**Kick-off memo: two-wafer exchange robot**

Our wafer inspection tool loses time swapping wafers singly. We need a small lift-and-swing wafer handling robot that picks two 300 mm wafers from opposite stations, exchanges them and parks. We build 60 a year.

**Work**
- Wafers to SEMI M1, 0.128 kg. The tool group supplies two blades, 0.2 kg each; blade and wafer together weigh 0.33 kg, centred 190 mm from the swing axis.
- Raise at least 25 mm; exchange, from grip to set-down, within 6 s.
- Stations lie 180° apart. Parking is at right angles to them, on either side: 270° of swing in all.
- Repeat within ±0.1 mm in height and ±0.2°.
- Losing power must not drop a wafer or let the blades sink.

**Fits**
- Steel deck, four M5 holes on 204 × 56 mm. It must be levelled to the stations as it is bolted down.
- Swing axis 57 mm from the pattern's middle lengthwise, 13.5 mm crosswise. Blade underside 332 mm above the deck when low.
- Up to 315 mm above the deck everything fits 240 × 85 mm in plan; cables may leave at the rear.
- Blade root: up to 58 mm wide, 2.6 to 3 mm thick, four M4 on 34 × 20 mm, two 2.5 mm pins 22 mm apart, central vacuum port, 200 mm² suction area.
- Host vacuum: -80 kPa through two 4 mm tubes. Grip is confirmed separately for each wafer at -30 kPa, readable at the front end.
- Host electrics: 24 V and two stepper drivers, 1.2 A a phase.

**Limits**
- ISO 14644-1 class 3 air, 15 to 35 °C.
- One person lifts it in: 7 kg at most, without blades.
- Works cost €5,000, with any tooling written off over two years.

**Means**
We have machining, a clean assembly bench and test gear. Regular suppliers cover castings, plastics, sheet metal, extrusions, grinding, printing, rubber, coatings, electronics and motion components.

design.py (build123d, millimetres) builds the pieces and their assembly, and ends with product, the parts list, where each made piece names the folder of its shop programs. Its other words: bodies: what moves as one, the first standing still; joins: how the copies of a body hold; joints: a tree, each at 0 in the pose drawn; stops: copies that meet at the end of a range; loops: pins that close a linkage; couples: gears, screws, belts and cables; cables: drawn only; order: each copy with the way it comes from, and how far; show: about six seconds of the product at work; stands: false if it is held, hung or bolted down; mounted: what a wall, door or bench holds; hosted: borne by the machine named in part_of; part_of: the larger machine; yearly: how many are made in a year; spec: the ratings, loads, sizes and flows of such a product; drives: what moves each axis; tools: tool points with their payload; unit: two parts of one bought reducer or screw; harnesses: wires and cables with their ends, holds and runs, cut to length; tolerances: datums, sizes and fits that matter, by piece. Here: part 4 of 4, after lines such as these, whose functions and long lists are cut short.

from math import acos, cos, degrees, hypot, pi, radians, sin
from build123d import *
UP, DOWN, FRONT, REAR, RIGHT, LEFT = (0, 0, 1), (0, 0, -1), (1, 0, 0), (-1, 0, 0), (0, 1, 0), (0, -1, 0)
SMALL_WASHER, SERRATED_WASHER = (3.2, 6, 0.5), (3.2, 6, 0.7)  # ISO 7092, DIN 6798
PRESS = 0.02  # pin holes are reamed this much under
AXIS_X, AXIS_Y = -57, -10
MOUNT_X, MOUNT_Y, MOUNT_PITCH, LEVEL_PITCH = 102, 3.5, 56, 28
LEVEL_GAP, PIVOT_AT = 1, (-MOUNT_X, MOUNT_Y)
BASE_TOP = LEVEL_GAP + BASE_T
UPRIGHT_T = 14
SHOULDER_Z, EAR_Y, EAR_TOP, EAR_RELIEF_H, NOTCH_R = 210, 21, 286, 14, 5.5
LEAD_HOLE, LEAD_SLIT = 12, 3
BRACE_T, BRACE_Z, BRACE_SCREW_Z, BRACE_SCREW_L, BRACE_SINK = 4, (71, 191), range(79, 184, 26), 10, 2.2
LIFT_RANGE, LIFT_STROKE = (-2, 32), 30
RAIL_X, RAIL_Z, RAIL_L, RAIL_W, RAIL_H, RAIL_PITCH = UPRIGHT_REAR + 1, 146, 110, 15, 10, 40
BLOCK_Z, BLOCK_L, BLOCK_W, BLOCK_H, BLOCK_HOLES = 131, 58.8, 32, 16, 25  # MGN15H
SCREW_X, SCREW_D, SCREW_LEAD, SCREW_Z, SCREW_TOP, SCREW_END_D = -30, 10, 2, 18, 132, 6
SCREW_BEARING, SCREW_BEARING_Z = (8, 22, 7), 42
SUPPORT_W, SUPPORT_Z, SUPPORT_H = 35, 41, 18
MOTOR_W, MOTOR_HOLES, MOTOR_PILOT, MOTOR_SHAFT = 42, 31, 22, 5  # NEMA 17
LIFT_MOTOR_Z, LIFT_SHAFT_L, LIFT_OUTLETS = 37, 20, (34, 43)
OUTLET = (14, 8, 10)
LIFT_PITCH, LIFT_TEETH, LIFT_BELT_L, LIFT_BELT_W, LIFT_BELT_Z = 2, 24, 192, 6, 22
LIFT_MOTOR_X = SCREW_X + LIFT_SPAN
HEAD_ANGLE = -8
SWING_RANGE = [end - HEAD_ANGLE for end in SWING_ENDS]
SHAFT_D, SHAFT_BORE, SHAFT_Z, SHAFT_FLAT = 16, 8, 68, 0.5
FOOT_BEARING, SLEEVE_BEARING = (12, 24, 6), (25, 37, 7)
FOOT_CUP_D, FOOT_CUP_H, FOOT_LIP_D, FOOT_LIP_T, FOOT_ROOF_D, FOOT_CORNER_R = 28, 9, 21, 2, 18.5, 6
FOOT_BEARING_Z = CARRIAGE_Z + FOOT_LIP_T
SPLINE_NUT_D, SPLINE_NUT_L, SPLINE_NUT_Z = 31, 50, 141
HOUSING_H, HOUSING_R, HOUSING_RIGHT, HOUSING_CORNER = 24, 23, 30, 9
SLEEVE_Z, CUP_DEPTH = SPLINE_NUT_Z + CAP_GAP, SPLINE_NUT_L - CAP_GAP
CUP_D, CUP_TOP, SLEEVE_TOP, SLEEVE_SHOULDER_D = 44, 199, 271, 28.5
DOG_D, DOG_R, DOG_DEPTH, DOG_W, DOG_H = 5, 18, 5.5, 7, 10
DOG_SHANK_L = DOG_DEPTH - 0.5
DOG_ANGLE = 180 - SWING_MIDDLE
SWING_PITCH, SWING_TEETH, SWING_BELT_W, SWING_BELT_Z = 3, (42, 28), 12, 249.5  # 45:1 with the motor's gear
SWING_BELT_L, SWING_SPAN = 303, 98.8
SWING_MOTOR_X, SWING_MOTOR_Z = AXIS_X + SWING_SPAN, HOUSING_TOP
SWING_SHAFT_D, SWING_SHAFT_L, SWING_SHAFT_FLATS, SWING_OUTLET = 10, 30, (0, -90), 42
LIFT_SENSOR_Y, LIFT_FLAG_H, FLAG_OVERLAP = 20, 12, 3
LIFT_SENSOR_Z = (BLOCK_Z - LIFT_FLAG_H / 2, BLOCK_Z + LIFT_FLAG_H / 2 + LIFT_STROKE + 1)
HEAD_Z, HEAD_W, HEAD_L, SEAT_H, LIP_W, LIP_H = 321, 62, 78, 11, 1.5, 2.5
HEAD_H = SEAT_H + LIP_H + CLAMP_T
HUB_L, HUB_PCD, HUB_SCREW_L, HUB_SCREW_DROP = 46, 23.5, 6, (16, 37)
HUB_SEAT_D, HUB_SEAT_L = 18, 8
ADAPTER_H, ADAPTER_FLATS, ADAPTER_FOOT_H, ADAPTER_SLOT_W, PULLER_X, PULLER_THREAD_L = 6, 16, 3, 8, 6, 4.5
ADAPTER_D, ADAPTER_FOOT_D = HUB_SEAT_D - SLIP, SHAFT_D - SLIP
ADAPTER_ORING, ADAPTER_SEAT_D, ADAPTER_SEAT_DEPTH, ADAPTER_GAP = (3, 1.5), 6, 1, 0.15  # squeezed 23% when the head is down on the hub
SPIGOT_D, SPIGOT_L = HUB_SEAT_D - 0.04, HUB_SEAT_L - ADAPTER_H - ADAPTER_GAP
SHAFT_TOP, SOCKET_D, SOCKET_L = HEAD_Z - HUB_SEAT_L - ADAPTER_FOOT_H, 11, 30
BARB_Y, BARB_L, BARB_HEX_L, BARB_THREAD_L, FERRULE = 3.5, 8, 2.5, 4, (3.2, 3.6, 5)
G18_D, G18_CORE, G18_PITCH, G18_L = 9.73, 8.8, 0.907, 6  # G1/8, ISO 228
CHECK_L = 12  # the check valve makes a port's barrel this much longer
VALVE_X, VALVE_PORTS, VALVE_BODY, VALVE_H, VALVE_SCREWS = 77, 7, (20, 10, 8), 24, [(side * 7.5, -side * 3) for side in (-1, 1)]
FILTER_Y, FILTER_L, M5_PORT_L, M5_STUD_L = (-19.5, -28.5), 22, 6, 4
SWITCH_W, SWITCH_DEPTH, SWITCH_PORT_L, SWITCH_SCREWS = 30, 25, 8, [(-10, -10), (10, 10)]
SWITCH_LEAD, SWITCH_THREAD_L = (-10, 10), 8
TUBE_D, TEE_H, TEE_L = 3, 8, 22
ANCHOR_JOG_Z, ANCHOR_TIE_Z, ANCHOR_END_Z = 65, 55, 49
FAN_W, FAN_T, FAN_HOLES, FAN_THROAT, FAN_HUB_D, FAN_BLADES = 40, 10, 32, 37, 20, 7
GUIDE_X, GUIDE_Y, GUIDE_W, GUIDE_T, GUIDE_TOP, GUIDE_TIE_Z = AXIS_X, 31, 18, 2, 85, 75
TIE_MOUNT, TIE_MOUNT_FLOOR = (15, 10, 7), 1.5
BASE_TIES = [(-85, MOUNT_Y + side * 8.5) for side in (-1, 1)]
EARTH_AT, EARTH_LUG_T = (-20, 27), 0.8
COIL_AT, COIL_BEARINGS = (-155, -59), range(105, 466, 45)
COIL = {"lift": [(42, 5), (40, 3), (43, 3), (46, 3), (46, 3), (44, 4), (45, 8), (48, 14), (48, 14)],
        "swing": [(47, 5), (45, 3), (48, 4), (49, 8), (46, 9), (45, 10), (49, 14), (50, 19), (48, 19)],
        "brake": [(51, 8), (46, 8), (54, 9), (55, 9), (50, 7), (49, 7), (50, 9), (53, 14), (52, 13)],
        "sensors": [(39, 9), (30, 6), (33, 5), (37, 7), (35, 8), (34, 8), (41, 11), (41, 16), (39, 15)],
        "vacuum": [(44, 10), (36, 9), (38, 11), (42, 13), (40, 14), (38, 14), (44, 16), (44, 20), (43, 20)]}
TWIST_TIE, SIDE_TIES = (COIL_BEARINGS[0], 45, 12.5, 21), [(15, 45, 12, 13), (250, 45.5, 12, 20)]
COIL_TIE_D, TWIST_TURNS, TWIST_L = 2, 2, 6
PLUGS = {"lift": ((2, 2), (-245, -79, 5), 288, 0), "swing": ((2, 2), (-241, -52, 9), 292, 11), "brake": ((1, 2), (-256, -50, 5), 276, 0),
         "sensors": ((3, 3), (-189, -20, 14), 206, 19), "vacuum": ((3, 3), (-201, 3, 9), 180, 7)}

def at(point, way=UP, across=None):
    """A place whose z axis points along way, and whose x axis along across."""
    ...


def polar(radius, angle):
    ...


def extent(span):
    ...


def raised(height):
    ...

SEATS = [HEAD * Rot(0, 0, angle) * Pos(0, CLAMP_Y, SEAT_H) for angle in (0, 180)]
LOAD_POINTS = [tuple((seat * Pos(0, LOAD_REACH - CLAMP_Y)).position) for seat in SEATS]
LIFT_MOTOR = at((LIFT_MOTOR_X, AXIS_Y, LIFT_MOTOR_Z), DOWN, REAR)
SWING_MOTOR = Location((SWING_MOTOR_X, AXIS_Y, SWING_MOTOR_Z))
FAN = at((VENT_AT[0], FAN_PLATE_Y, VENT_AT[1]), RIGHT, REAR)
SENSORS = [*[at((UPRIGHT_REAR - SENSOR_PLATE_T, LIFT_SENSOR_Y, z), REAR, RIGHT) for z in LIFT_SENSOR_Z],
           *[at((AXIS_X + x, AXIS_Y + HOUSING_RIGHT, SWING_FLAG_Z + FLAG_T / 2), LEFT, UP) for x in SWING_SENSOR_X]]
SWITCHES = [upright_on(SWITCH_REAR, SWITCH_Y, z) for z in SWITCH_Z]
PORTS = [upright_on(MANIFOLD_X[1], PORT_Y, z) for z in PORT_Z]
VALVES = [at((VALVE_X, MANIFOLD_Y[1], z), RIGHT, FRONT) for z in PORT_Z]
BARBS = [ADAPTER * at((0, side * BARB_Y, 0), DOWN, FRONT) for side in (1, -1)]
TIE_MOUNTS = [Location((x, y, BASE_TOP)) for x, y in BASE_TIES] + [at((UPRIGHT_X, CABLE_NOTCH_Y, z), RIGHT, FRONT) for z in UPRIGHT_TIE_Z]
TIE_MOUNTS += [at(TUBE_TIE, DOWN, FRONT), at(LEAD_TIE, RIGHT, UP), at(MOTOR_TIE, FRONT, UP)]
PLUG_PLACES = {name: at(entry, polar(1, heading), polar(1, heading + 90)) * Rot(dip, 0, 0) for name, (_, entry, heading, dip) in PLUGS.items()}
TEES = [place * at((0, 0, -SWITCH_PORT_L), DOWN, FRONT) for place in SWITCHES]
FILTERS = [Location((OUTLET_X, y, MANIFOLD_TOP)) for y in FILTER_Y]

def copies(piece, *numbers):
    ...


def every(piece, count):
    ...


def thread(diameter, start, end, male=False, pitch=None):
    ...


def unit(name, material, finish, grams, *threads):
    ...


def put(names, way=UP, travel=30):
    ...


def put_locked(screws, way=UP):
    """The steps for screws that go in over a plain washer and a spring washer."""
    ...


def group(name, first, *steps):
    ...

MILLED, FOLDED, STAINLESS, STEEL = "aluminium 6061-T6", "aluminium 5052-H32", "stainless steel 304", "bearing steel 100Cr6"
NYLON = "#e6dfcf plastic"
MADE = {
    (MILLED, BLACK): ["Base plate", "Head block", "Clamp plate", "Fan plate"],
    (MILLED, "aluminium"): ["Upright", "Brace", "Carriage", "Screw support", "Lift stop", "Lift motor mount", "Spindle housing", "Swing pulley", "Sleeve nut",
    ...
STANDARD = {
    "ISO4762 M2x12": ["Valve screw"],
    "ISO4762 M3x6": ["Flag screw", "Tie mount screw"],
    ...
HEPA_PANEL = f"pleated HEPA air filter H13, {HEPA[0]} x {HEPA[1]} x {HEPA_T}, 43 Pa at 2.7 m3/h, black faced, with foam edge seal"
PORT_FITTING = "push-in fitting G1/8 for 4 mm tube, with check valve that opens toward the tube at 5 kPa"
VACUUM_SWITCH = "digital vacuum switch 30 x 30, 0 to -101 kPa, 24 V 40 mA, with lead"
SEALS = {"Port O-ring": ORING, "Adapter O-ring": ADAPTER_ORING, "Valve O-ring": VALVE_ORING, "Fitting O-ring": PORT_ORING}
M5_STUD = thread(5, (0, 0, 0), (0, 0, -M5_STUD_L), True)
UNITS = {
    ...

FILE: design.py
    "Lift belt": unit(f"{LIFT_PITCH}GT toothed belt {LIFT_BELT_L} x {LIFT_BELT_W}, corded polyurethane", "rubber PU", "black rubber", 2),
    "Swing belt": unit(f"{SWING_PITCH}GT toothed belt {SWING_BELT_L} x {SWING_BELT_W}, corded polyurethane", "rubber PU", "black rubber", 9),
    "Exhaust fan": unit("axial fan 40 x 40 x 10, 24 V 1.2 W, 10 m3/h, 60 Pa, with leads", "PBT-GF30", "black plastic", 15),
    "Exhaust filter": unit(HEPA_PANEL, "PP", "black plastic", 4),
    "Filter seal": unit(HEPA_PANEL, "foam", "black rubber", 0.2),
    "Slot sensor": unit("optical slot sensor, home and limit switch, 5 mm gap, 24 V 15 mA, with lead", "PBT-GF30", "black plastic", 4),
    "Vacuum switch": unit(VACUUM_SWITCH, "PBT-GF30", "#383a34 plastic", 44, thread(5, (0, 0, -SWITCH_PORT_L), (0, 0, M5_PORT_L - SWITCH_PORT_L)),
                          *[thread(3, (x, y, 0), (x, y, SWITCH_THREAD_L)) for x, y in SWITCH_SCREWS]),
    "Switch keypad": unit(VACUUM_SWITCH, "silicone", "#a4a6a0 plastic", 1),
    "Solenoid valve": unit("three-port latching solenoid valve for vacuum, 10 mm, 24 V 1 W, with leads", "PBT-GF30", "light grey plastic", 13),
    "Vacuum filter": unit("in-line vacuum filter with 0.1 um membrane, M5 with gasket to 3 mm tube", "PP", "white plastic", 3, M5_STUD),
    "Tee fitting": unit("push-in swivel branch tee, M5 with gasket, for 3 mm tube", "PBT-GF30", "light grey plastic", 4, M5_STUD),
    "Barb fitting": unit("barb fitting M3 with gasket, for 3 x 2 tube", STAINLESS, "stainless steel", 0.5, thread(3, (0, 0, 0), (0, 0, -3), True)),
    "Tube ferrule": unit(f"crimp ferrule for {TUBE_D} mm tube, {FERRULE[2]} long", STAINLESS, "stainless steel", 0.1),
    "Port fitting": unit(PORT_FITTING, "brass C360", "chrome", 8, thread(G18_D, (0, 0, 0), (0, 0, -G18_L), True, G18_PITCH)),
    "Port collet": unit(PORT_FITTING, "acetal (POM)", "black plastic", 2),
    **{name: unit("small plain washer M3, 3.2 x 6 x 0.5", STAINLESS, "stainless steel", 0.1) for name in ("Cover plain washer", "Plain washer")},
    **{name: unit("spring lock washer M3", STAINLESS, "stainless steel", 0.1) for name in ("Cover washer", "Carriage washer", "Lock washer")},
    "Earth washer": unit("serrated lock washer M3", STAINLESS, "stainless steel", 0.1),
    "Mounting washer": unit("spring lock washer M5", STAINLESS, "stainless steel", 0.5),
    "Board spacer": unit("round spacer 3.2 x 6 x 5", "brass C360", "chrome", 0.9),
    "Fan plate spacer": unit("round spacer 3.2 x 6 x 10", "brass C360", "chrome", 1.7),
    "Tie mount": unit("screw-on cable tie mount 15 x 10", "PA6", "white plastic", 0.8),
    "Lead bush": unit(f"snap-in cable bush for a {LEAD_HOLE} mm hole in a {UPRIGHT_T} mm wall", "PA6", "black plastic", 0.6),
    "Edge grommet": unit("clip-on edge grommet strip for 1.5 mm sheet", "PA6", "black plastic", 0.5),
    "Motor plug": unit("crimp plug housing, 4 pins at 4.2 mm", "PA6", NYLON, 2),
    "Sensor plug": unit("crimp plug housing, 9 pins at 4.2 mm", "PA6", NYLON, 4),
    "Valve plug": unit("crimp plug housing, 9 pins at 4.2 mm", "PA6", NYLON, 4),
    "Brake plug": unit("crimp plug housing, 2 pins at 4.2 mm", "PA6", NYLON, 1),
}
# Fasteners of the turning parts and the fan that get thread lock, by the piece whose thread holds them
THREAD_LOCKED = {
    "Ball screw-1": ["Thrust lock nut-1"],
    "Spline shaft-1": ["Shaft lock nut-1"],
    "Rotary sleeve-1": ["Sleeve nut-1", *every("Retainer screw", 4)],
    "Hub-1": every("Hub set screw", 4) + every("Adapter set screw", 2) + every("Head screw", 4),
    **{f"{name} pulley-1": [f"Pulley set screw-{n}"] for n, name in enumerate(("Lift", "Lift motor", "Swing"), 1)},
    "Swing motor pulley-1": every("Drive set screw", 2),
    **{screw: [nut] for screw, nut in zip(every("Fan screw", 4), every("Fan nut", 4))},
}


def fit(diameter, z, size, **more):
    """A close size on a piece's own axis."""
    return {"at": [0, 0, z], "d": diameter, "size": size, "ra": 0.8, **more}


def close_face(*point):
    """A face that sets the squeeze of the adapter's O-rings."""
    return {"at": point, "place": 0.02}


def drawing(*features, **more):
    return {"general": "ISO 2768-fH", "features": features, **more}


TOLERANCES = {
    "Upright": drawing(),
    "Carriage": drawing(),
    "Foot cup": drawing(fit(FOOT_BEARING[1], FOOT_LIP_T + FOOT_BEARING[2] / 2, "H7")),
    "Dog pin": drawing(fit(DOG_D, -DOG_SHANK_L / 2, "js7")),
    "Screw support": drawing(fit(SCREW_BEARING[1], SCREW_BEARING_Z + SCREW_BEARING[2] - SUPPORT_Z, "H7")),
    "Spindle housing": drawing(fit(SLEEVE_BEARING[1], HOUSING_H / 2, "H7")),
    "Rotary sleeve": drawing(fit(SPLINE_NUT_D, SPLINE_NUT_L / 2, "H7"), fit(SLEEVE_BEARING[0], SHOULDER_Z + HOUSING_H / 2 - SLEEVE_Z, "js6"),
                             fit(DOG_D - PRESS, 0, "H7", at=[*polar(DOG_R, DOG_ANGLE), CUP_TOP - DOG_DEPTH / 2 - SLEEVE_Z])),
    "Hub": drawing(fit(SHAFT_D, -HUB_L / 2, "H7"), fit(HUB_SEAT_D, -SPIGOT_L, "H8"), close_face((SHAFT_D + HUB_SEAT_D) / 4, 0, -HUB_SEAT_L),
                   datums=[(HUB_PCD / 2, 0, 0)]),
    "Tube adapter": drawing(close_face(-PULLER_X, 0, ADAPTER_H),
                            *[close_face(ADAPTER_SEAT_D / 3, side * BARB_Y, ADAPTER_H - ADAPTER_SEAT_DEPTH) for side in (-1, 1)],
                            datums=[((SHAFT_D + ADAPTER_D) / 4, 0, 0)]),
    "Head block": drawing(fit(SPIGOT_D, -SPIGOT_L / 2, "h8"), close_face(0, 0, -SPIGOT_L), datums=[(HUB_PCD / 2, 0, 0)]),
}

HEAD_END = polar(1, HEAD_ANGLE + 90) + (0,)
HEAD_OTHER_END = polar(1, HEAD_ANGLE - 90) + (0,)

ORDER = [
    {"put": ["Base plate-1"]},
    put(every("Base dowel", 2)),
    put("Pivot foot-1", DOWN),
    put(copies("Tie mount", 1, 2)),
    put(copies("Tie mount screw", 1, 2)),
    group("column", "Upright-1",
          put(every("Support dowel", 2), REAR),
          put(every("Housing dowel", 2)),
          put(["Lift rail-1", "Rail block-1"], REAR),
          {**put(copies("Rail screw", 1, 3), REAR), "aside": {"Rail block-1": [0, 0, RAIL_Z - BLOCK_Z]}},
          {**put("Rail screw-2", REAR), "aside": {"Rail block-1": [0, 0, -18]}},
          put("Grease nipple-1"),
          put("Lift sensor plate-1", REAR),
          put(copies("Sensor plate washer", 1, 2), REAR),
          put(copies("Sensor plate screw", 1, 2), REAR),
          put(every("Lead bush", 2), FRONT),
          put(copies("Slot sensor", 1, 2), REAR),
          *put_locked(copies("Sensor screw", 1, 2, 3, 4), REAR),
          group("support", "Screw support-1",
                put(["Thrust bearing inner-2", "Thrust bearing outer-2"], DOWN),
                put(["Thrust bearing inner-1", "Thrust bearing outer-1"], DOWN),
                put("Bearing cap-1", DOWN),
                put(every("Bearing cap screw", 4), DOWN),
                put("Lift stop pad-1")),
          put("@support", REAR),
          put(every("Support screw", 4), FRONT),
          group("carriage", "Carriage-1",
                group("foot", "Foot cup-1", put(["Foot bearing inner-1", "Foot bearing outer-1"]), put("Foot spring-1")),
                put("@foot", DOWN),
                put("Foot retainer-1", DOWN),
                put(every("Foot retainer screw", 4), DOWN),
                put("Lift stop pad-2")),
          put("@carriage", REAR, 60),
          put(every("Carriage washer", 4), REAR),
          put(every("Carriage screw", 4), REAR),
          put(["Ball screw-1", "Ball nut-1"], travel=140),
          put("Screw collar-1", DOWN),
          put("Thrust lock nut-1", DOWN),
          put("Lift pulley-1", DOWN),
          put("Pulley set screw-1", FRONT, 15),
          # The nut is tightened last, at the bottom of the stroke, where rail and screw have placed it
          put(every("Nut flange screw", 4)),
          put("Grease nipple-2", RIGHT),
          put("Lift flag-1"),
          put(every("Flag screw", 2), REAR)),
    put("@column"),
    put(every("Upright screw", 2), DOWN),
    put("Brace-1", LEFT),
    put(every("Brace foot screw", 2), DOWN),
    put(every("Brace screw", len(BRACE_SCREW_Z)), LEFT),
    group("lift motor", ["Lift motor case-1", "Lift motor shaft-1"],
          put("Lift motor mount-1", DOWN),
          *put_locked(copies("Motor screw", 1, 2, 3, 4), DOWN),
          put("Lift motor pulley-1", DOWN),
          put("Pulley set screw-2", FRONT)),
    put("@lift motor", FRONT),
    # The endless belt slides in along the base under both shaft ends, over the motor's flange, and up onto the screw's open pulley
    {"put": ["Lift belt-1"], "in_place": "wound"},
    put(copies("Slot washer", 1, 2)),
    put(every("Lift mount screw", 2), travel=40),
    group("spindle", "Spindle housing-1",
          put(["Sleeve bearing inner-1", "Sleeve bearing outer-1"]),
          put(["Sleeve spacer-1", "Housing spacer-1"]),
          put(["Sleeve bearing inner-2", "Sleeve bearing outer-2"]),
          put("Sleeve retainer-1"),
          put(every("Sleeve retainer screw", 4)),
          put("Swing stop-1", DOWN),
          put(every("Swing stop screw", 2), DOWN),
          put(every("Swing stop pad", 2), DOWN),
          put("Lift stop-1", DOWN),
          put(every("Lift stop screw", 2), travel=40),
          put("Tie mount-5", DOWN),
          put("Tie mount screw-5", DOWN),
          group("sleeve", "Rotary sleeve-1", put("Dog pin-1")),
          put("@sleeve", DOWN, 80),
          put("Sleeve spacer-2", travel=40),
          put("Swing pulley-1", travel=40),
          put("Swing flag-1"),
          put("Sleeve nut-1"),
          put("Pulley set screw-3", FRONT),
          group("spline", ["Spline shaft-1", "Spline nut-1"], put("Parallel key-1", FRONT)),
          put("@spline", DOWN, 190),
          put("Nut retainer-1", DOWN, 90),
          put(every("Retainer screw", 4), DOWN)),
    put("@spindle", travel=220),
    put("Foot spacer-1", DOWN, 16),
    put("Shaft lock nut-1", DOWN, 10),
    put(every("Housing screw", 2), travel=40),
    put("Tube anchor-1", REAR),
    put(every("Anchor screw", 2), REAR),
    group("swing motor", ["Swing motor case-1", "Swing motor shaft-1"],
          put("Swing motor plate-1"),
          *put_locked(copies("Motor screw", 5, 6, 7, 8)),
          put("Swing motor pulley-1"),
          put("Drive set screw-1", FRONT),
          put("Drive set screw-2", LEFT)),
    put("@swing motor", travel=110),
    {"put": ["Swing belt-1"], "in_place": "wound"},  # an endless belt, dropped over the shaft while slack
    put(copies("Slot washer", 3, 4, 5, 6)),
    put(every("Swing plate screw", 4)),
    group("swing sensors", "Swing sensor plate-1", put(copies("Slot sensor", 3, 4), LEFT), *put_locked(copies("Sensor screw", 5, 6, 7, 8), LEFT)),
    put("@swing sensors", RIGHT),
    put(copies("Sensor plate washer", 3, 4), RIGHT),
    put(copies("Sensor plate screw", 3, 4), RIGHT),
    group("exhaust", "Fan plate-1", put("Exhaust fan-1", LEFT), put(every("Fan screw", 4), RIGHT), put(every("Fan nut", 4), LEFT)),
    put("@exhaust", RIGHT),
    put(every("Fan plate screw", 2), RIGHT),
    put(["Exhaust filter-1", "Filter seal-1"], RIGHT),
    put(every("Board spacer", 4), FRONT),
    put("Junction board-1", FRONT),
    put(every("Board screw", 4), FRONT),
    group("vacuum", "Manifold-1",
          put(every("Fitting O-ring", 2), FRONT),
          *[put([f"Port fitting-{n}", f"Port collet-{n}"], FRONT) for n in (1, 2)],
          put(every("Valve O-ring", 4), RIGHT),
          put(every("Solenoid valve", 2), RIGHT),
          put(every("Valve screw", 4), RIGHT),
          put(every("Vacuum filter", 2)),
          put("Switch bracket-1"),
          *put_locked(every("Bracket screw", 2)),
          *[put([f"Vacuum switch-{n}", f"Switch keypad-{n}"], FRONT) for n in (1, 2)],
          put(every("Switch screw", 4), REAR),
          put(every("Tee fitting", 2), REAR)),
    put("@vacuum", FRONT, 60),
    put(every("Manifold screw", 2), DOWN),
    put("Tube guide-1", RIGHT),
    put(every("Guide screw", 2)),
    put("Earth washer-1", travel=10),
    put("Earth screw-1", travel=10),
    *[put(copies(piece, *numbers), way, 10) for numbers, way in (((3, 4, 6), RIGHT), ((7,), FRONT)) for piece in ("Tie mount", "Tie mount screw")],
    put(every("Motor plug", 2) + ["Brake plug-1", "Sensor plug-1", "Valve plug-1"]),
    # On the bench the tubes are pushed onto the barbs, crimped and leak tested, and the adapter is locked in the hub
    group("hub", "Hub-1",
          group("adapter", "Tube adapter-1", put(every("Barb fitting", 2), DOWN), put(every("Tube ferrule", 2), DOWN)),
          put("@adapter"),
          put("Adapter set screw-1", HEAD_END),
          put("Adapter set screw-2", HEAD_OTHER_END)),
    # Their free ends slide down the shaft's bore ahead of the hub, and are tied and plugged in the open frame
    put("@hub", travel=60),
    put(copies("Hub set screw", 1, 2), HEAD_END),
    put(copies("Hub set screw", 3, 4), HEAD_OTHER_END),
    group("front cover", "Front cover-1", put(copies("Clinch nut", 1, 2, 3), DOWN), put("Clinch nut-4", LEFT), put(copies("Clinch nut", 7, 8), FRONT)),
    {"put": ["@front cover"], "path": [[9, 0, 0], [0, 0, HEAD_Z]]},
    group("side cover", "Side cover-1", put(copies("Clinch nut", 5, 6), FRONT)),
    put("@side cover", travel=HEAD_Z),
    put(every("Adapter O-ring", 2)),
    group("head", "Head block-1",
          put("Passage plug-1", HEAD_END),
          put("Passage plug-2", HEAD_OTHER_END),
          put(every("Locating pin", 4))),
    put("@head"),
    put(every("Head screw", 4)),
    group("rear cover", "Rear cover-1", put("Edge grommet-1", DOWN)),
    {"put": ["@rear cover"], "path": [[0, 0, 9], [-60, 0, 0]]},
    *[put(copies(piece, *numbers), way) for numbers, way in (((1, 2, 3), UP), ((4, 7, 8), RIGHT), ((5, 6), REAR))
      for piece in ("Cover plain washer", "Cover washer", "Cover screw")],
    put(every("Low cover screw", 2), REAR),
    put(every("Port O-ring", 2)),
    put(every("Clamp plate", 2)),
    put(every("Clamp screw", 8)),
    put(every("Levelling screw", 2), DOWN),
    {"put": ["Levelling washer-1"], "path": [[0, 0, 7.2], [20, 0, 0]]},
    {"put": ["Levelling nut-1"], "path": [[0, 0, 6.4], [20, 0, 0]]},
    put("Levelling washer-2", travel=10),
    put("Levelling nut-2", travel=10),
    put(every("Mounting washer", 2)),
    put(every("Mounting screw", 2)),
    put(every("Threshold label", 2) + every("Switch label", 2), FRONT),
    put("Head label-1"),
]


def end(copy, by, place, point=(0, 0, 0), out=DOWN):
    """A harness end at a point of a placed piece; its pins lie along the piece's x axis, or along y if the end points along x."""
    turned = Location((0, 0, 0), place.orientation)
    row = RIGHT if out[0] else FRONT
    return {"on": copy, "by": by, "at": (place * Pos(point)).position, "out": (turned * Pos(out)).position, "row": (turned * Pos(row)).position}


def host_plug(name, copy):
    columns, rows = PLUGS[name][0]
    return {**end(copy, f"Mini-Fit {rows}x{columns}", PLUG_PLACES[name]), "drawn": copy, "keyed": "marker sleeve"}


def socket(ref):
    return {"board": "Junction board-1", "ref": ref, "keyed": "marker sleeve"}


def tie(number, bundle, aside=0):
    place = TIE_MOUNTS[number - 1]
    return {"tie": f"Tie mount-{number}", "at": (place * Pos(0, -aside, TIE_MOUNT[2] + bundle / 2)).position, "along": place.x_axis.direction}


def sensor_lead(number):
    return {**end(f"Slot sensor-{number}", "lead", SENSORS[number - 1]), "pitch": 1.1}


def sensor_wires(sensor, signal, first=1):
    cores = (("+24V", "brown"), (signal, "black"), ("GND", "blue"))
    return [[net, f"{sensor}.{k + 1}", f"board.{first + k}", f"AWG26 {colour}", 0.02] for k, (net, colour) in enumerate(cores)]


def tube(start, finish):
    return {"kind": "PU hose 3x2", "d": TUBE_D, "from": start, "to": finish}


def coil_point(name, bearing):
    step, rest = divmod(bearing - COIL_BEARINGS.start, COIL_BEARINGS.step)
    before, after = (Vector(COIL[name][k]) for k in (step, step + bool(rest)))
    radius, z, _ = before + (after - before) * rest / COIL_BEARINGS.step
    return Vector(COIL_AT) + Vector(*polar(radius, bearing), z)


def coil(name):
    """Points on a host cable's way round the coil, from its plug back to the exit."""
    return [coil_point(name, bearing) for bearing in range(COIL_BEARINGS[-1], COIL_BEARINGS[0] - 1, -15)]


def coil_tie(bundle, finish, turns=1, tail=0):
    """A tie that is wound round the coil, with its tail standing out."""
    bearing, radius, z, across = bundle
    place, reach = Pos(*COIL_AT) * Rot(0, 0, bearing) * at((radius, 0, z), RIGHT, (1, 0, 1)), (across + COIL_TIE_D) / 2
    way = [((*polar(reach, angle), COIL_TIE_D * (turns - 1) * (angle / 360 - turns / 2)), polar(1, angle + 90)) for angle in range(0, 360 * turns + 1, 45)]
    way += [((reach + tail, COIL_TIE_D, 0), FRONT)] * bool(tail)
    return {"d": COIL_TIE_D, "finish": finish,
            "through": [["frame", (place * Pos(*point)).position, (place * Pos(*heading)).position - place.position] for point, heading in way]}


def dressed(*via, **more):
    return {"via": via, "dressed": True, **more}


def motor_cable(motor):
    phases = (("A+", "black"), ("A-", "green"), ("B+", "red"), ("B-", "blue"))
    return {"kind": "4x0.34 cable", "d": 5.2, "from": f"{motor} motor", "to": f"{motor} plug",
            "cores": [[f"{motor.upper()}_{phase}", str(k + 1), str(k + 1), colour, 1.2] for k, (phase, colour) in enumerate(phases)]}


HOST_PINS = {"sensors": ["+24V_IN", "GND", "LIFT_HOME", "LIFT_LIMIT", "SWING_HOME", "SWING_LIMIT"],
             "vacuum": ["VAC1", "GND", "VAC2", "GND", "GRIP1", "VENT1", "GRIP2", "VENT2"]}
HOST_COLOURS = {"+24V_IN": "white", "GND": "black", "VAC1": "white", "VAC2": "white"}  # the others are blue
HOST_WIRES = [(net, f"{plug} plug.{k + 1}") for plug, nets in HOST_PINS.items() for k, net in enumerate(nets)]

# Supplies, all from the host tool, whose stop button and interlocks cut them:
#   lift driver, 24 V, set to 0.85 A a phase -> Motor plug-1 -> lift motor
#   swing driver, 24 V 1.2 A a phase -> Motor plug-2 -> swing motor
#   brake output, 24 V 0.1 A -> Brake plug-1 -> lift brake, which holds without current
#   control supply, 24 V 0.3 A -> Sensor plug-1 -> board J7 -> slot sensors (J1 to J3), vacuum switches (J4, J5), valves (J6), fan (J8)
#   inputs: slot sensors on Sensor plug-1, vacuum switches on Valve plug-1; outputs: grip and vent pulses on Valve plug-1
#   frame earth: base plate -> Earth screw-1 -> Sensor plug-1
#   vacuum, -80 kPa 2 l/min -> ports with check valves -> valves -> filters -> tees on the switches -> shaft bore -> blade seats
OUTLET_Y = (MOTOR_W + OUTLET[1]) / 2
HARNESSES = [
    {"name": "Motor cables", "after": "Valve plug-1",
     "ends": {"lift plug": host_plug("lift", "Motor plug-1"), "swing plug": host_plug("swing", "Motor plug-2"), "brake plug": host_plug("brake", "Brake plug-1"),
              "lift motor": end("Lift motor case-1", "lead", LIFT_MOTOR, (OUTLET[0] / 2, OUTLET_Y, -LIFT_OUTLETS[0]), FRONT),
              "brake": end("Lift motor case-1", "lead", LIFT_MOTOR, (OUTLET[0] / 2, OUTLET_Y, -LIFT_OUTLETS[1]), FRONT),
              "swing motor": end("Swing motor case-1", "lead", SWING_MOTOR, (0, OUTLET_Y, -SWING_OUTLET - OUTLET[2] / 2))},
     "holds": {"fork": {"at": [-104, BASE_TIES[0][1], 21.5], "along": [-1, 0, -0.1]}, "exit": tie(1, 10), "upright": tie(3, 10), "riser": tie(7, 5.2)},
     "runs": [dressed("lift plug", 474, [-249, -58, 3], [-240, -35, 3], [-218, -17, 3], [-192, -10, 5], *coil("lift"), [-146, -11, 4], "fork"),
              dressed("swing plug", 465, [-237, -29, 9], [-216, -16, 8], [-192, -9, 12], *coil("swing"), [-146, -5, 4], "fork"),
              dressed("brake plug", 502, [-245, -26, 3], [-220, -10, 3], [-192, -5, 5], *coil("brake"), [-146, -1, 4], "fork"),
              ["fork", 19, "exit"],
              ["exit", 135, [-60, 3, 20], [-36, 16, 29], [-18, 19, 58], "upright"],
              ["upright", 24, "lift motor"], ["upright", 24, "brake"], ["upright", 85, [38, 27, 81], [42, 28, 103], "riser", 53, "swing motor"]],
     "cables": [motor_cable("lift"), motor_cable("swing"),
                {"kind": "2x0.14 cable", "d": 3.4, "from": "brake", "to": "brake plug",
                 "cores": [["BRAKE+", "1", "1", "red", 0.1], ["BRAKE-", "2", "2", "black", 0.1]]}]},
    {"name": "Signal wires", "after": "Valve plug-1",
     "ends": {"board": socket("J7"), "sensors plug": host_plug("sensors", "Sensor plug-1"), "vacuum plug": host_plug("vacuum", "Valve plug-1"),
              "earth": {"on": "Earth screw-1", "by": "ring M3", "at": [*EARTH_AT, BASE_TOP + SERRATED_WASHER[2]], "out": REAR, "row": UP}},
     "holds": {"upright": tie(4, 7), "fork": {"at": [-62, 17, 21], "along": [-0.9, -0.35, -0.1]}, "exit": tie(2, 7)},
     "runs": [["board", 70, [46, 10, 119], [36, 20, 103], "upright"], ["upright", 115, [-20, 27, 69], [-40, 26, 33], "fork"],
              ["earth", 36, "fork"], ["fork", 25, "exit"],
              dressed("sensors plug", 0, *coil("sensors"), [-148, -12, 10], [-128, 3, 16], [-108, 11, 20], "exit", cover="white ties"),
              dressed("vacuum plug", 0, *coil("vacuum"), [-150, -6, 10], [-132, 9, 12], [-110, 16, 19], "exit", cover="white ties")],
     "wires": [*[[net, f"board.{k + 1}", pin, f"AWG22 {HOST_COLOURS.get(net, 'blue')}", 0.3 if k < 2 else 0.05]
                 for k, (net, pin) in enumerate(HOST_WIRES)], ["PE", "earth.1", "sensors plug.9", "AWG22 green-yellow"]]},
    *[{"name": f"{name} sensor lead", "after": "Board screw-1", "ends": {"sensor": sensor_lead(number), "board": socket(f"J{number}")},
       "runs": [{"via": ["sensor", 60, [36, LIFT_SENSOR_Y - 4, LIFT_SENSOR_Z[number - 1]], "board"], "cover": "sleeve"}], "wires": sensor_wires("sensor", signal)}
      for number, name, signal in ((1, "Lift home", "LIFT_HOME"), (2, "Lift limit", "LIFT_LIMIT"))],
    {"name": "Swing sensor leads", "after": "Tie mount screw-6",
     "ends": {"board": socket("J3"), "limit": sensor_lead(3), "home": sensor_lead(4)},
     "holds": {"housing": tie(6, 3)},
     "runs": [["board", 125, [42, 8, 171], [26, 16, 181], [4, 20, 184], [-22, 27, 201], "housing"],
              ["housing", 50, "home"], ["housing", 55, [-52, 31, 256], "limit"]],
     "wires": sensor_wires("home", "SWING_HOME") + sensor_wires("limit", "SWING_LIMIT", 4)},

    *[{"name": f"Vacuum switch lead {n}", "after": "Manifold screw-1",
       "ends": {"switch": {**end(f"Vacuum switch-{n}", "lead", SWITCHES[n - 1], (*SWITCH_LEAD, 0)), "pitch": 1.1}, "board": socket(f"J{3 + n}")},
       "runs": [["switch", 45, "board"]], "wires": sensor_wires("switch", f"VAC{n}")} for n in (1, 2)],
    {"name": "Valve leads", "after": "Manifold screw-1",
     "ends": {**{f"valve {n}": {**end(f"Solenoid valve-{n}", "lead", VALVES[n - 1], (-VALVE_BODY[1] / 2, 0, VALVE_H - 4), REAR), "pitch": 1.1} for n in (1, 2)},
              "board": socket("J6")},
     "holds": {"fork": {"at": [64, 26, 63], "along": UP}},
     "runs": [["valve 1", 22, "fork"], ["valve 2", 45, [62, 27, 39], "fork"], ["fork", 115, [65, 20, 111], [60, 10, 141], "board"]],
     "wires": [[net, f"valve {n}.{k + 1}", f"board.{4 * n - 3 + k}", f"AWG26 {colour}", 0.04]
               for n in (1, 2) for k, (net, colour) in enumerate((("+24V", "red"), (f"GRIP{n}", "black"), (f"VENT{n}", "white")))]},
    {"name": "Fan lead", "after": "Board screw-1",
     "ends": {"fan": {**end("Exhaust fan-1", "lead", FAN, (-FAN_W / 2, FAN_HUB_D / 2, -FAN_T / 2), REAR), "pitch": 1.1}, "board": socket("J8")},
     "holds": {"housing": tie(5, 2, 4)},
     "runs": [["fan", 63, [-27, 19, 173], [-29, 18, 191], "housing", 120, [12, 17, 191], [32, 17, 169], [46, 2, 143], "board"]],
     "wires": [["+24V", "fan.1", "board.1", "AWG26 red", 0.05], ["GND", "fan.2", "board.2", "AWG26 black", 0.05]]},
    *[{"name": f"Supply tube {n}", "after": "Manifold screw-1",
       "ends": {"filter": end(f"Vacuum filter-{n}", "fitting", FILTERS[n - 1], (0, 0, FILTER_L), UP),
                "tee": end(f"Tee fitting-{n}", "fitting", TEES[n - 1], (-TEE_L / 2, 0, TEE_H), REAR)},
       "runs": [["filter", *way, "tee"]], "cables": [tube("filter", "tee")]} for n, way in ((1, [95, [66, -25, 141]]), (2, [45]))],
    {"name": "Arm tubes", "after": "@hub",
     "ends": {**{f"barb {n}": {**end(f"Barb fitting-{n}", "fitting", BARBS[n - 1], (0, 0, BARB_L), UP), "after": f"Barb fitting-{n}"} for n in (1, 2)},
              **{f"tee {n}": end(f"Tee fitting-{n}", "fitting", TEES[n - 1], (TEE_L / 2, 0, TEE_H), FRONT) for n in (1, 2)}},
     "holds": {"fork": {"at": [AXIS_X, AXIS_Y, SHAFT_TOP - SOCKET_L], "along": UP},
               "anchor": {"tie": "Tube anchor-1", "at": [AXIS_X, AXIS_Y, ANCHOR_TIE_Z], "along": UP},
               "guide": {"tie": "Tube guide-1", "at": [GUIDE_X, GUIDE_Y - GUIDE_T / 2 - TUBE_D, GUIDE_TIE_Z], "along": UP}, "housing": tie(5, 6)},
     "runs": [*[[f"barb {n}", 25.4, "fork"] for n in (1, 2)],
              ["fork", 225.1, "anchor", 86, [AXIS_X, -5, 41], [AXIS_X, 8, 35], [AXIS_X, 22, 41], [AXIS_X, 27, 59], "guide"],
              ["guide", 150, [-48, 27, 91], [-31, 26, 106], [-28, 24, 150], [-27, 18, 188], "housing"],
              ["housing", 100, [12, 20, 196], [36, 25, 187], [51, 25, 174], "tee 1"],
              ["housing", 150, [12, 23, 198], [44, 29, 187], [58, 29, 161], [57, 28, 129], "tee 2"]],
     "cables": [tube(f"tee {n}", f"barb {n}") for n in (1, 2)]},
]

product = {
    "name": "Wafer handling robot",
    "yearly": 60,
    "part_of": "wafer inspection tool",
    "stands": False,
    "mounted": ["Base plate-1"],
    "pieces": {
        **{name: {"folder": name.lower().replace(" ", "_"), "material": material, "finish": finish} for (material, finish), names in MADE.items() for name in names},
        **{name: {"bought": size, "finish": "steel" if "BEARING" in size else "stainless steel"} for size, names in STANDARD.items() for name in names},
        "Upright screw": {"bought": "ISO4762 M5x12", "finish": "blackened steel"},  # class 12.9: they take a push against the head
        "Mounting screw": {"bought": "ISO4762 M5x16", "finish": "stainless steel", "hosted": True},  # loose until driven into the host
        **{name: {"bought": f"ORING {bore}x{cord}", "material": "rubber FKM"} for name, (bore, cord) in SEALS.items()},
        **UNITS,
    },
    "bodies": {
        "frame": ["Base plate-1"],
        "carriage": ["Carriage-1", "Rail block-1", "Ball nut-1", "Lift flag-1", *every("Carriage screw", 4), *every("Nut flange screw", 4), *every("Flag screw", 2),
                     "Foot bearing outer-1", "Foot cup-1", "Foot spring-1", "Foot retainer-1", *every("Foot retainer screw", 4), *every("Grease nipple", 2),
                     *every("Carriage washer", 4), "Lift stop pad-2", "Tube anchor-1", *every("Anchor screw", 2)],
        "sleeve": ["Rotary sleeve-1", "Spline nut-1", "Nut retainer-1", "Dog pin-1", "Swing pulley-1", "Pulley set screw-3", "Swing flag-1", "Sleeve nut-1",
                   *every("Sleeve spacer", 2), "Parallel key-1", *every("Retainer screw", 4), *every("Sleeve bearing inner", 2)],
        "head": ["Spline shaft-1", "Foot spacer-1", "Shaft lock nut-1", "Hub-1", "Head block-1", "Head label-1", "Foot bearing inner-1", "Tube adapter-1",
                 *every("Hub set screw", 4), *every("Head screw", 4), *every("Passage plug", 2), *every("Locating pin", 4), *every("Port O-ring", 2),
                 *every("Clamp plate", 2), *every("Clamp screw", 8), *every("Barb fitting", 2), *every("Tube ferrule", 2),
                 *every("Adapter set screw", 2), *every("Adapter O-ring", 2)],
        "ball screw": ["Ball screw-1", "Screw collar-1", "Thrust lock nut-1", "Lift pulley-1", "Pulley set screw-1", *every("Thrust bearing inner", 2)],
        "lift rotor": ["Lift motor shaft-1", "Lift motor pulley-1", "Pulley set screw-2"],
        "swing rotor": ["Swing motor shaft-1", "Swing motor pulley-1", *every("Drive set screw", 2)],
    },
    "joins": [
        *[[dowel, "Base plate-1", "press"] for dowel in every("Base dowel", 2)],
        *[[dowel, "Upright-1", "press"] for dowel in every("Support dowel", 2) + every("Housing dowel", 2)],
        *[[pin, "Head block-1", "press"] for pin in every("Locating pin", 4)],
        ["Dog pin-1", "Rotary sleeve-1", "press"],
        *[[nut, "Front cover-1", "press"] for nut in copies("Clinch nut", 1, 2, 3, 4, 7, 8)],
        *[[nut, "Side cover-1", "press"] for nut in copies("Clinch nut", 5, 6)],
        *[[f"Tube ferrule-{n}", f"Barb fitting-{n}", "crimp"] for n in (1, 2)],
        ["Filter seal-1", "Fan plate-1", "press"],
        ["Pivot foot-1", "Base plate-1", "glue"],  # retaining compound, which only keeps it in for handling
        ["Lift stop pad-1", "Screw support-1", "glue"],
        ["Lift stop pad-2", "Carriage-1", "glue"],
        *[[pad, "Swing stop-1", "glue"] for pad in every("Swing stop pad", 2)],
        *[[label, "Front cover-1", "glue"] for label in every("Threshold label", 2) + every("Switch label", 2)],
        ["Head label-1", "Clamp plate-2", "glue"],
        *[[plug, "Head block-1", "press"] for plug in every("Passage plug", 2)],
        *[[f"Port collet-{n}", f"Port fitting-{n}", "press"] for n in (1, 2)],  # captive as sold, with a short release stroke
        *[[bush, "Upright-1", "snap"] for bush in every("Lead bush", 2)],
        ["Edge grommet-1", "Rear cover-1", "clamp"],
        *[[fastener, piece, "glue"] for piece, fasteners in THREAD_LOCKED.items() for fastener in fasteners],
    ],
    "joints": [
        {"name": "lift", "type": "slide", "on": "frame", "moves": "carriage", "at": [RAIL_X - RAIL_H / 2, AXIS_Y, BLOCK_Z], "axis": UP, "range": LIFT_RANGE},
        {"name": "swing", "type": "hinge", "on": "frame", "moves": "sleeve", "at": [AXIS_X, AXIS_Y, SHOULDER_Z + HOUSING_H / 2], "axis": UP, "range": SWING_RANGE},
        {"name": "spline", "type": "slide", "on": "sleeve", "moves": "head", "at": [AXIS_X, AXIS_Y, SPLINE_NUT_Z + SPLINE_NUT_L / 2],
         "axis": UP, "range": LIFT_RANGE},
        {"name": "ball screw", "type": "hinge", "on": "frame", "moves": "ball screw", "at": [SCREW_X, AXIS_Y, SCREW_BEARING_Z + SCREW_BEARING[2]], "axis": UP},
        {"name": "lift motor", "type": "hinge", "on": "frame", "moves": "lift rotor", "at": [LIFT_MOTOR_X, AXIS_Y, LIFT_MOTOR_Z], "axis": UP},
        {"name": "swing motor", "type": "hinge", "on": "frame", "moves": "swing rotor", "at": [SWING_MOTOR_X, AXIS_Y, SWING_MOTOR_Z], "axis": UP},
    ],
    "loops": [{"between": ["head", "carriage"], "at": [AXIS_X, AXIS_Y, FOOT_BEARING_Z + FOOT_BEARING[2] / 2], "axis": UP}],
    "couples": [
        {"follows": "ball screw", "drive": "lift", "ratio": -360 / SCREW_LEAD, "between": ["Ball screw-1", "Ball nut-1"], "unit": True},
        {"follows": "lift motor", "drive": "ball screw", "between": ["Lift motor pulley-1", "Lift pulley-1"], "belt": "Lift belt-1"},
        {"follows": "swing motor", "drive": "swing", "between": ["Swing motor pulley-1", "Swing pulley-1"], "belt": "Swing belt-1"},
    ],
    "stops": [
        {"joint": "lift", "at": LIFT_RANGE[0], "between": ["Carriage-1", "Lift stop pad-1"]},
        {"joint": "lift", "at": LIFT_RANGE[1], "between": ["Lift stop pad-2", "Lift stop-1"]},
        *[{"joint": "swing", "at": end, "between": ["Dog pin-1", pad]} for end, pad in zip(SWING_RANGE, every("Swing stop pad", 2))],
    ],
    "drives": [
        {"joint": "lift", "by": ["Lift motor case-1", "Lift motor shaft-1"], "rated": 400, "peak": 700, "speed": 30, "brake": True},
        {"joint": "swing", "by": ["Swing motor case-1", "Swing motor shaft-1"], "rated": 2, "peak": 4, "speed": 180, "brake": False},
    ],
    # In use each seat carries a blade of about 0.2 kg and a 300 mm wafer of 0.13 kg
    "tools": [{"on": "Head block-1", "at": point, "payload_kg": 0.33} for point in LOAD_POINTS],
    "tolerances": TOLERANCES,
    "harnesses": HARNESSES,
    "cables": [coil_tie(TWIST_TIE, "black plastic", TWIST_TURNS, TWIST_L), *[coil_tie(bundle, "white plastic") for bundle in SIDE_TIES]],
    "order": ORDER,
    # Pick both wafers, swap them, set them down and back out to park
    "show": [
        {"move": {"swing": -HEAD_ANGLE}, "seconds": 0.5},
        {"move": {"lift": LIFT_STROKE}, "seconds": 1.2},
        {"move": {"swing": 180 - HEAD_ANGLE}, "seconds": 2},
        {"move": {"lift": 0}, "seconds": 1.2},
        {"move": {"swing": 90 - HEAD_ANGLE}, "seconds": 1.1},
    ],
    "spec": {
        "size": [None, None, LEVEL_GAP + HEAD_Z + HEAD_H],  # length and width depend on how the harness is coiled
        "grams": 5500,
        "wafer": 300,
        "vacuum": ["Manifold-1", "Head block-1"],
        "mbar": 200,  # the supply of -80 kPa
        "rpm": 30,
        "volts": 24,
        "watts": 30,
        "range_c": [15, 35],
        "mates": [*[["Manifold-1", "G1/8", tuple(port.position), FRONT] for port in PORTS],
                  ["Lift motor mount-1", "NEMA 17 mount", tuple(LIFT_MOTOR.position), UP],
                  ["Swing motor plate-1", "NEMA 17 mount", tuple(SWING_MOTOR.position), DOWN],
                  ["Base plate-1", f"holes {2 * MOUNT_X} x {MOUNT_PITCH}"],
                  *[["Head block-1", "blade seat", tuple(seat.position), UP] for seat in SEATS]],
        "flows": [{"of": "vacuum", "bar": 0.8, "in": tuple((port * raised(11 + CHECK_L)).position), "out": tuple((seat * raised(-2)).position), "bore": 1.2}
                  for port, seat in zip(PORTS, SEATS)],
        "work": [{"drive": "lift", "by": "motor", "out": "spline", "travel": extent(LIFT_RANGE), "newtons": 6.5, "rated": 400}],
        # The whole payload out on one blade, and each drive stalled against its stop
        "loads": [{"on": "Head block-1", "newtons": 6.5, "way": DOWN, "at": LOAD_POINTS[0]},
                  {"joint": "lift", "newtons": 700}, {"joint": "swing", "newton_metres": 4}],
    },
}
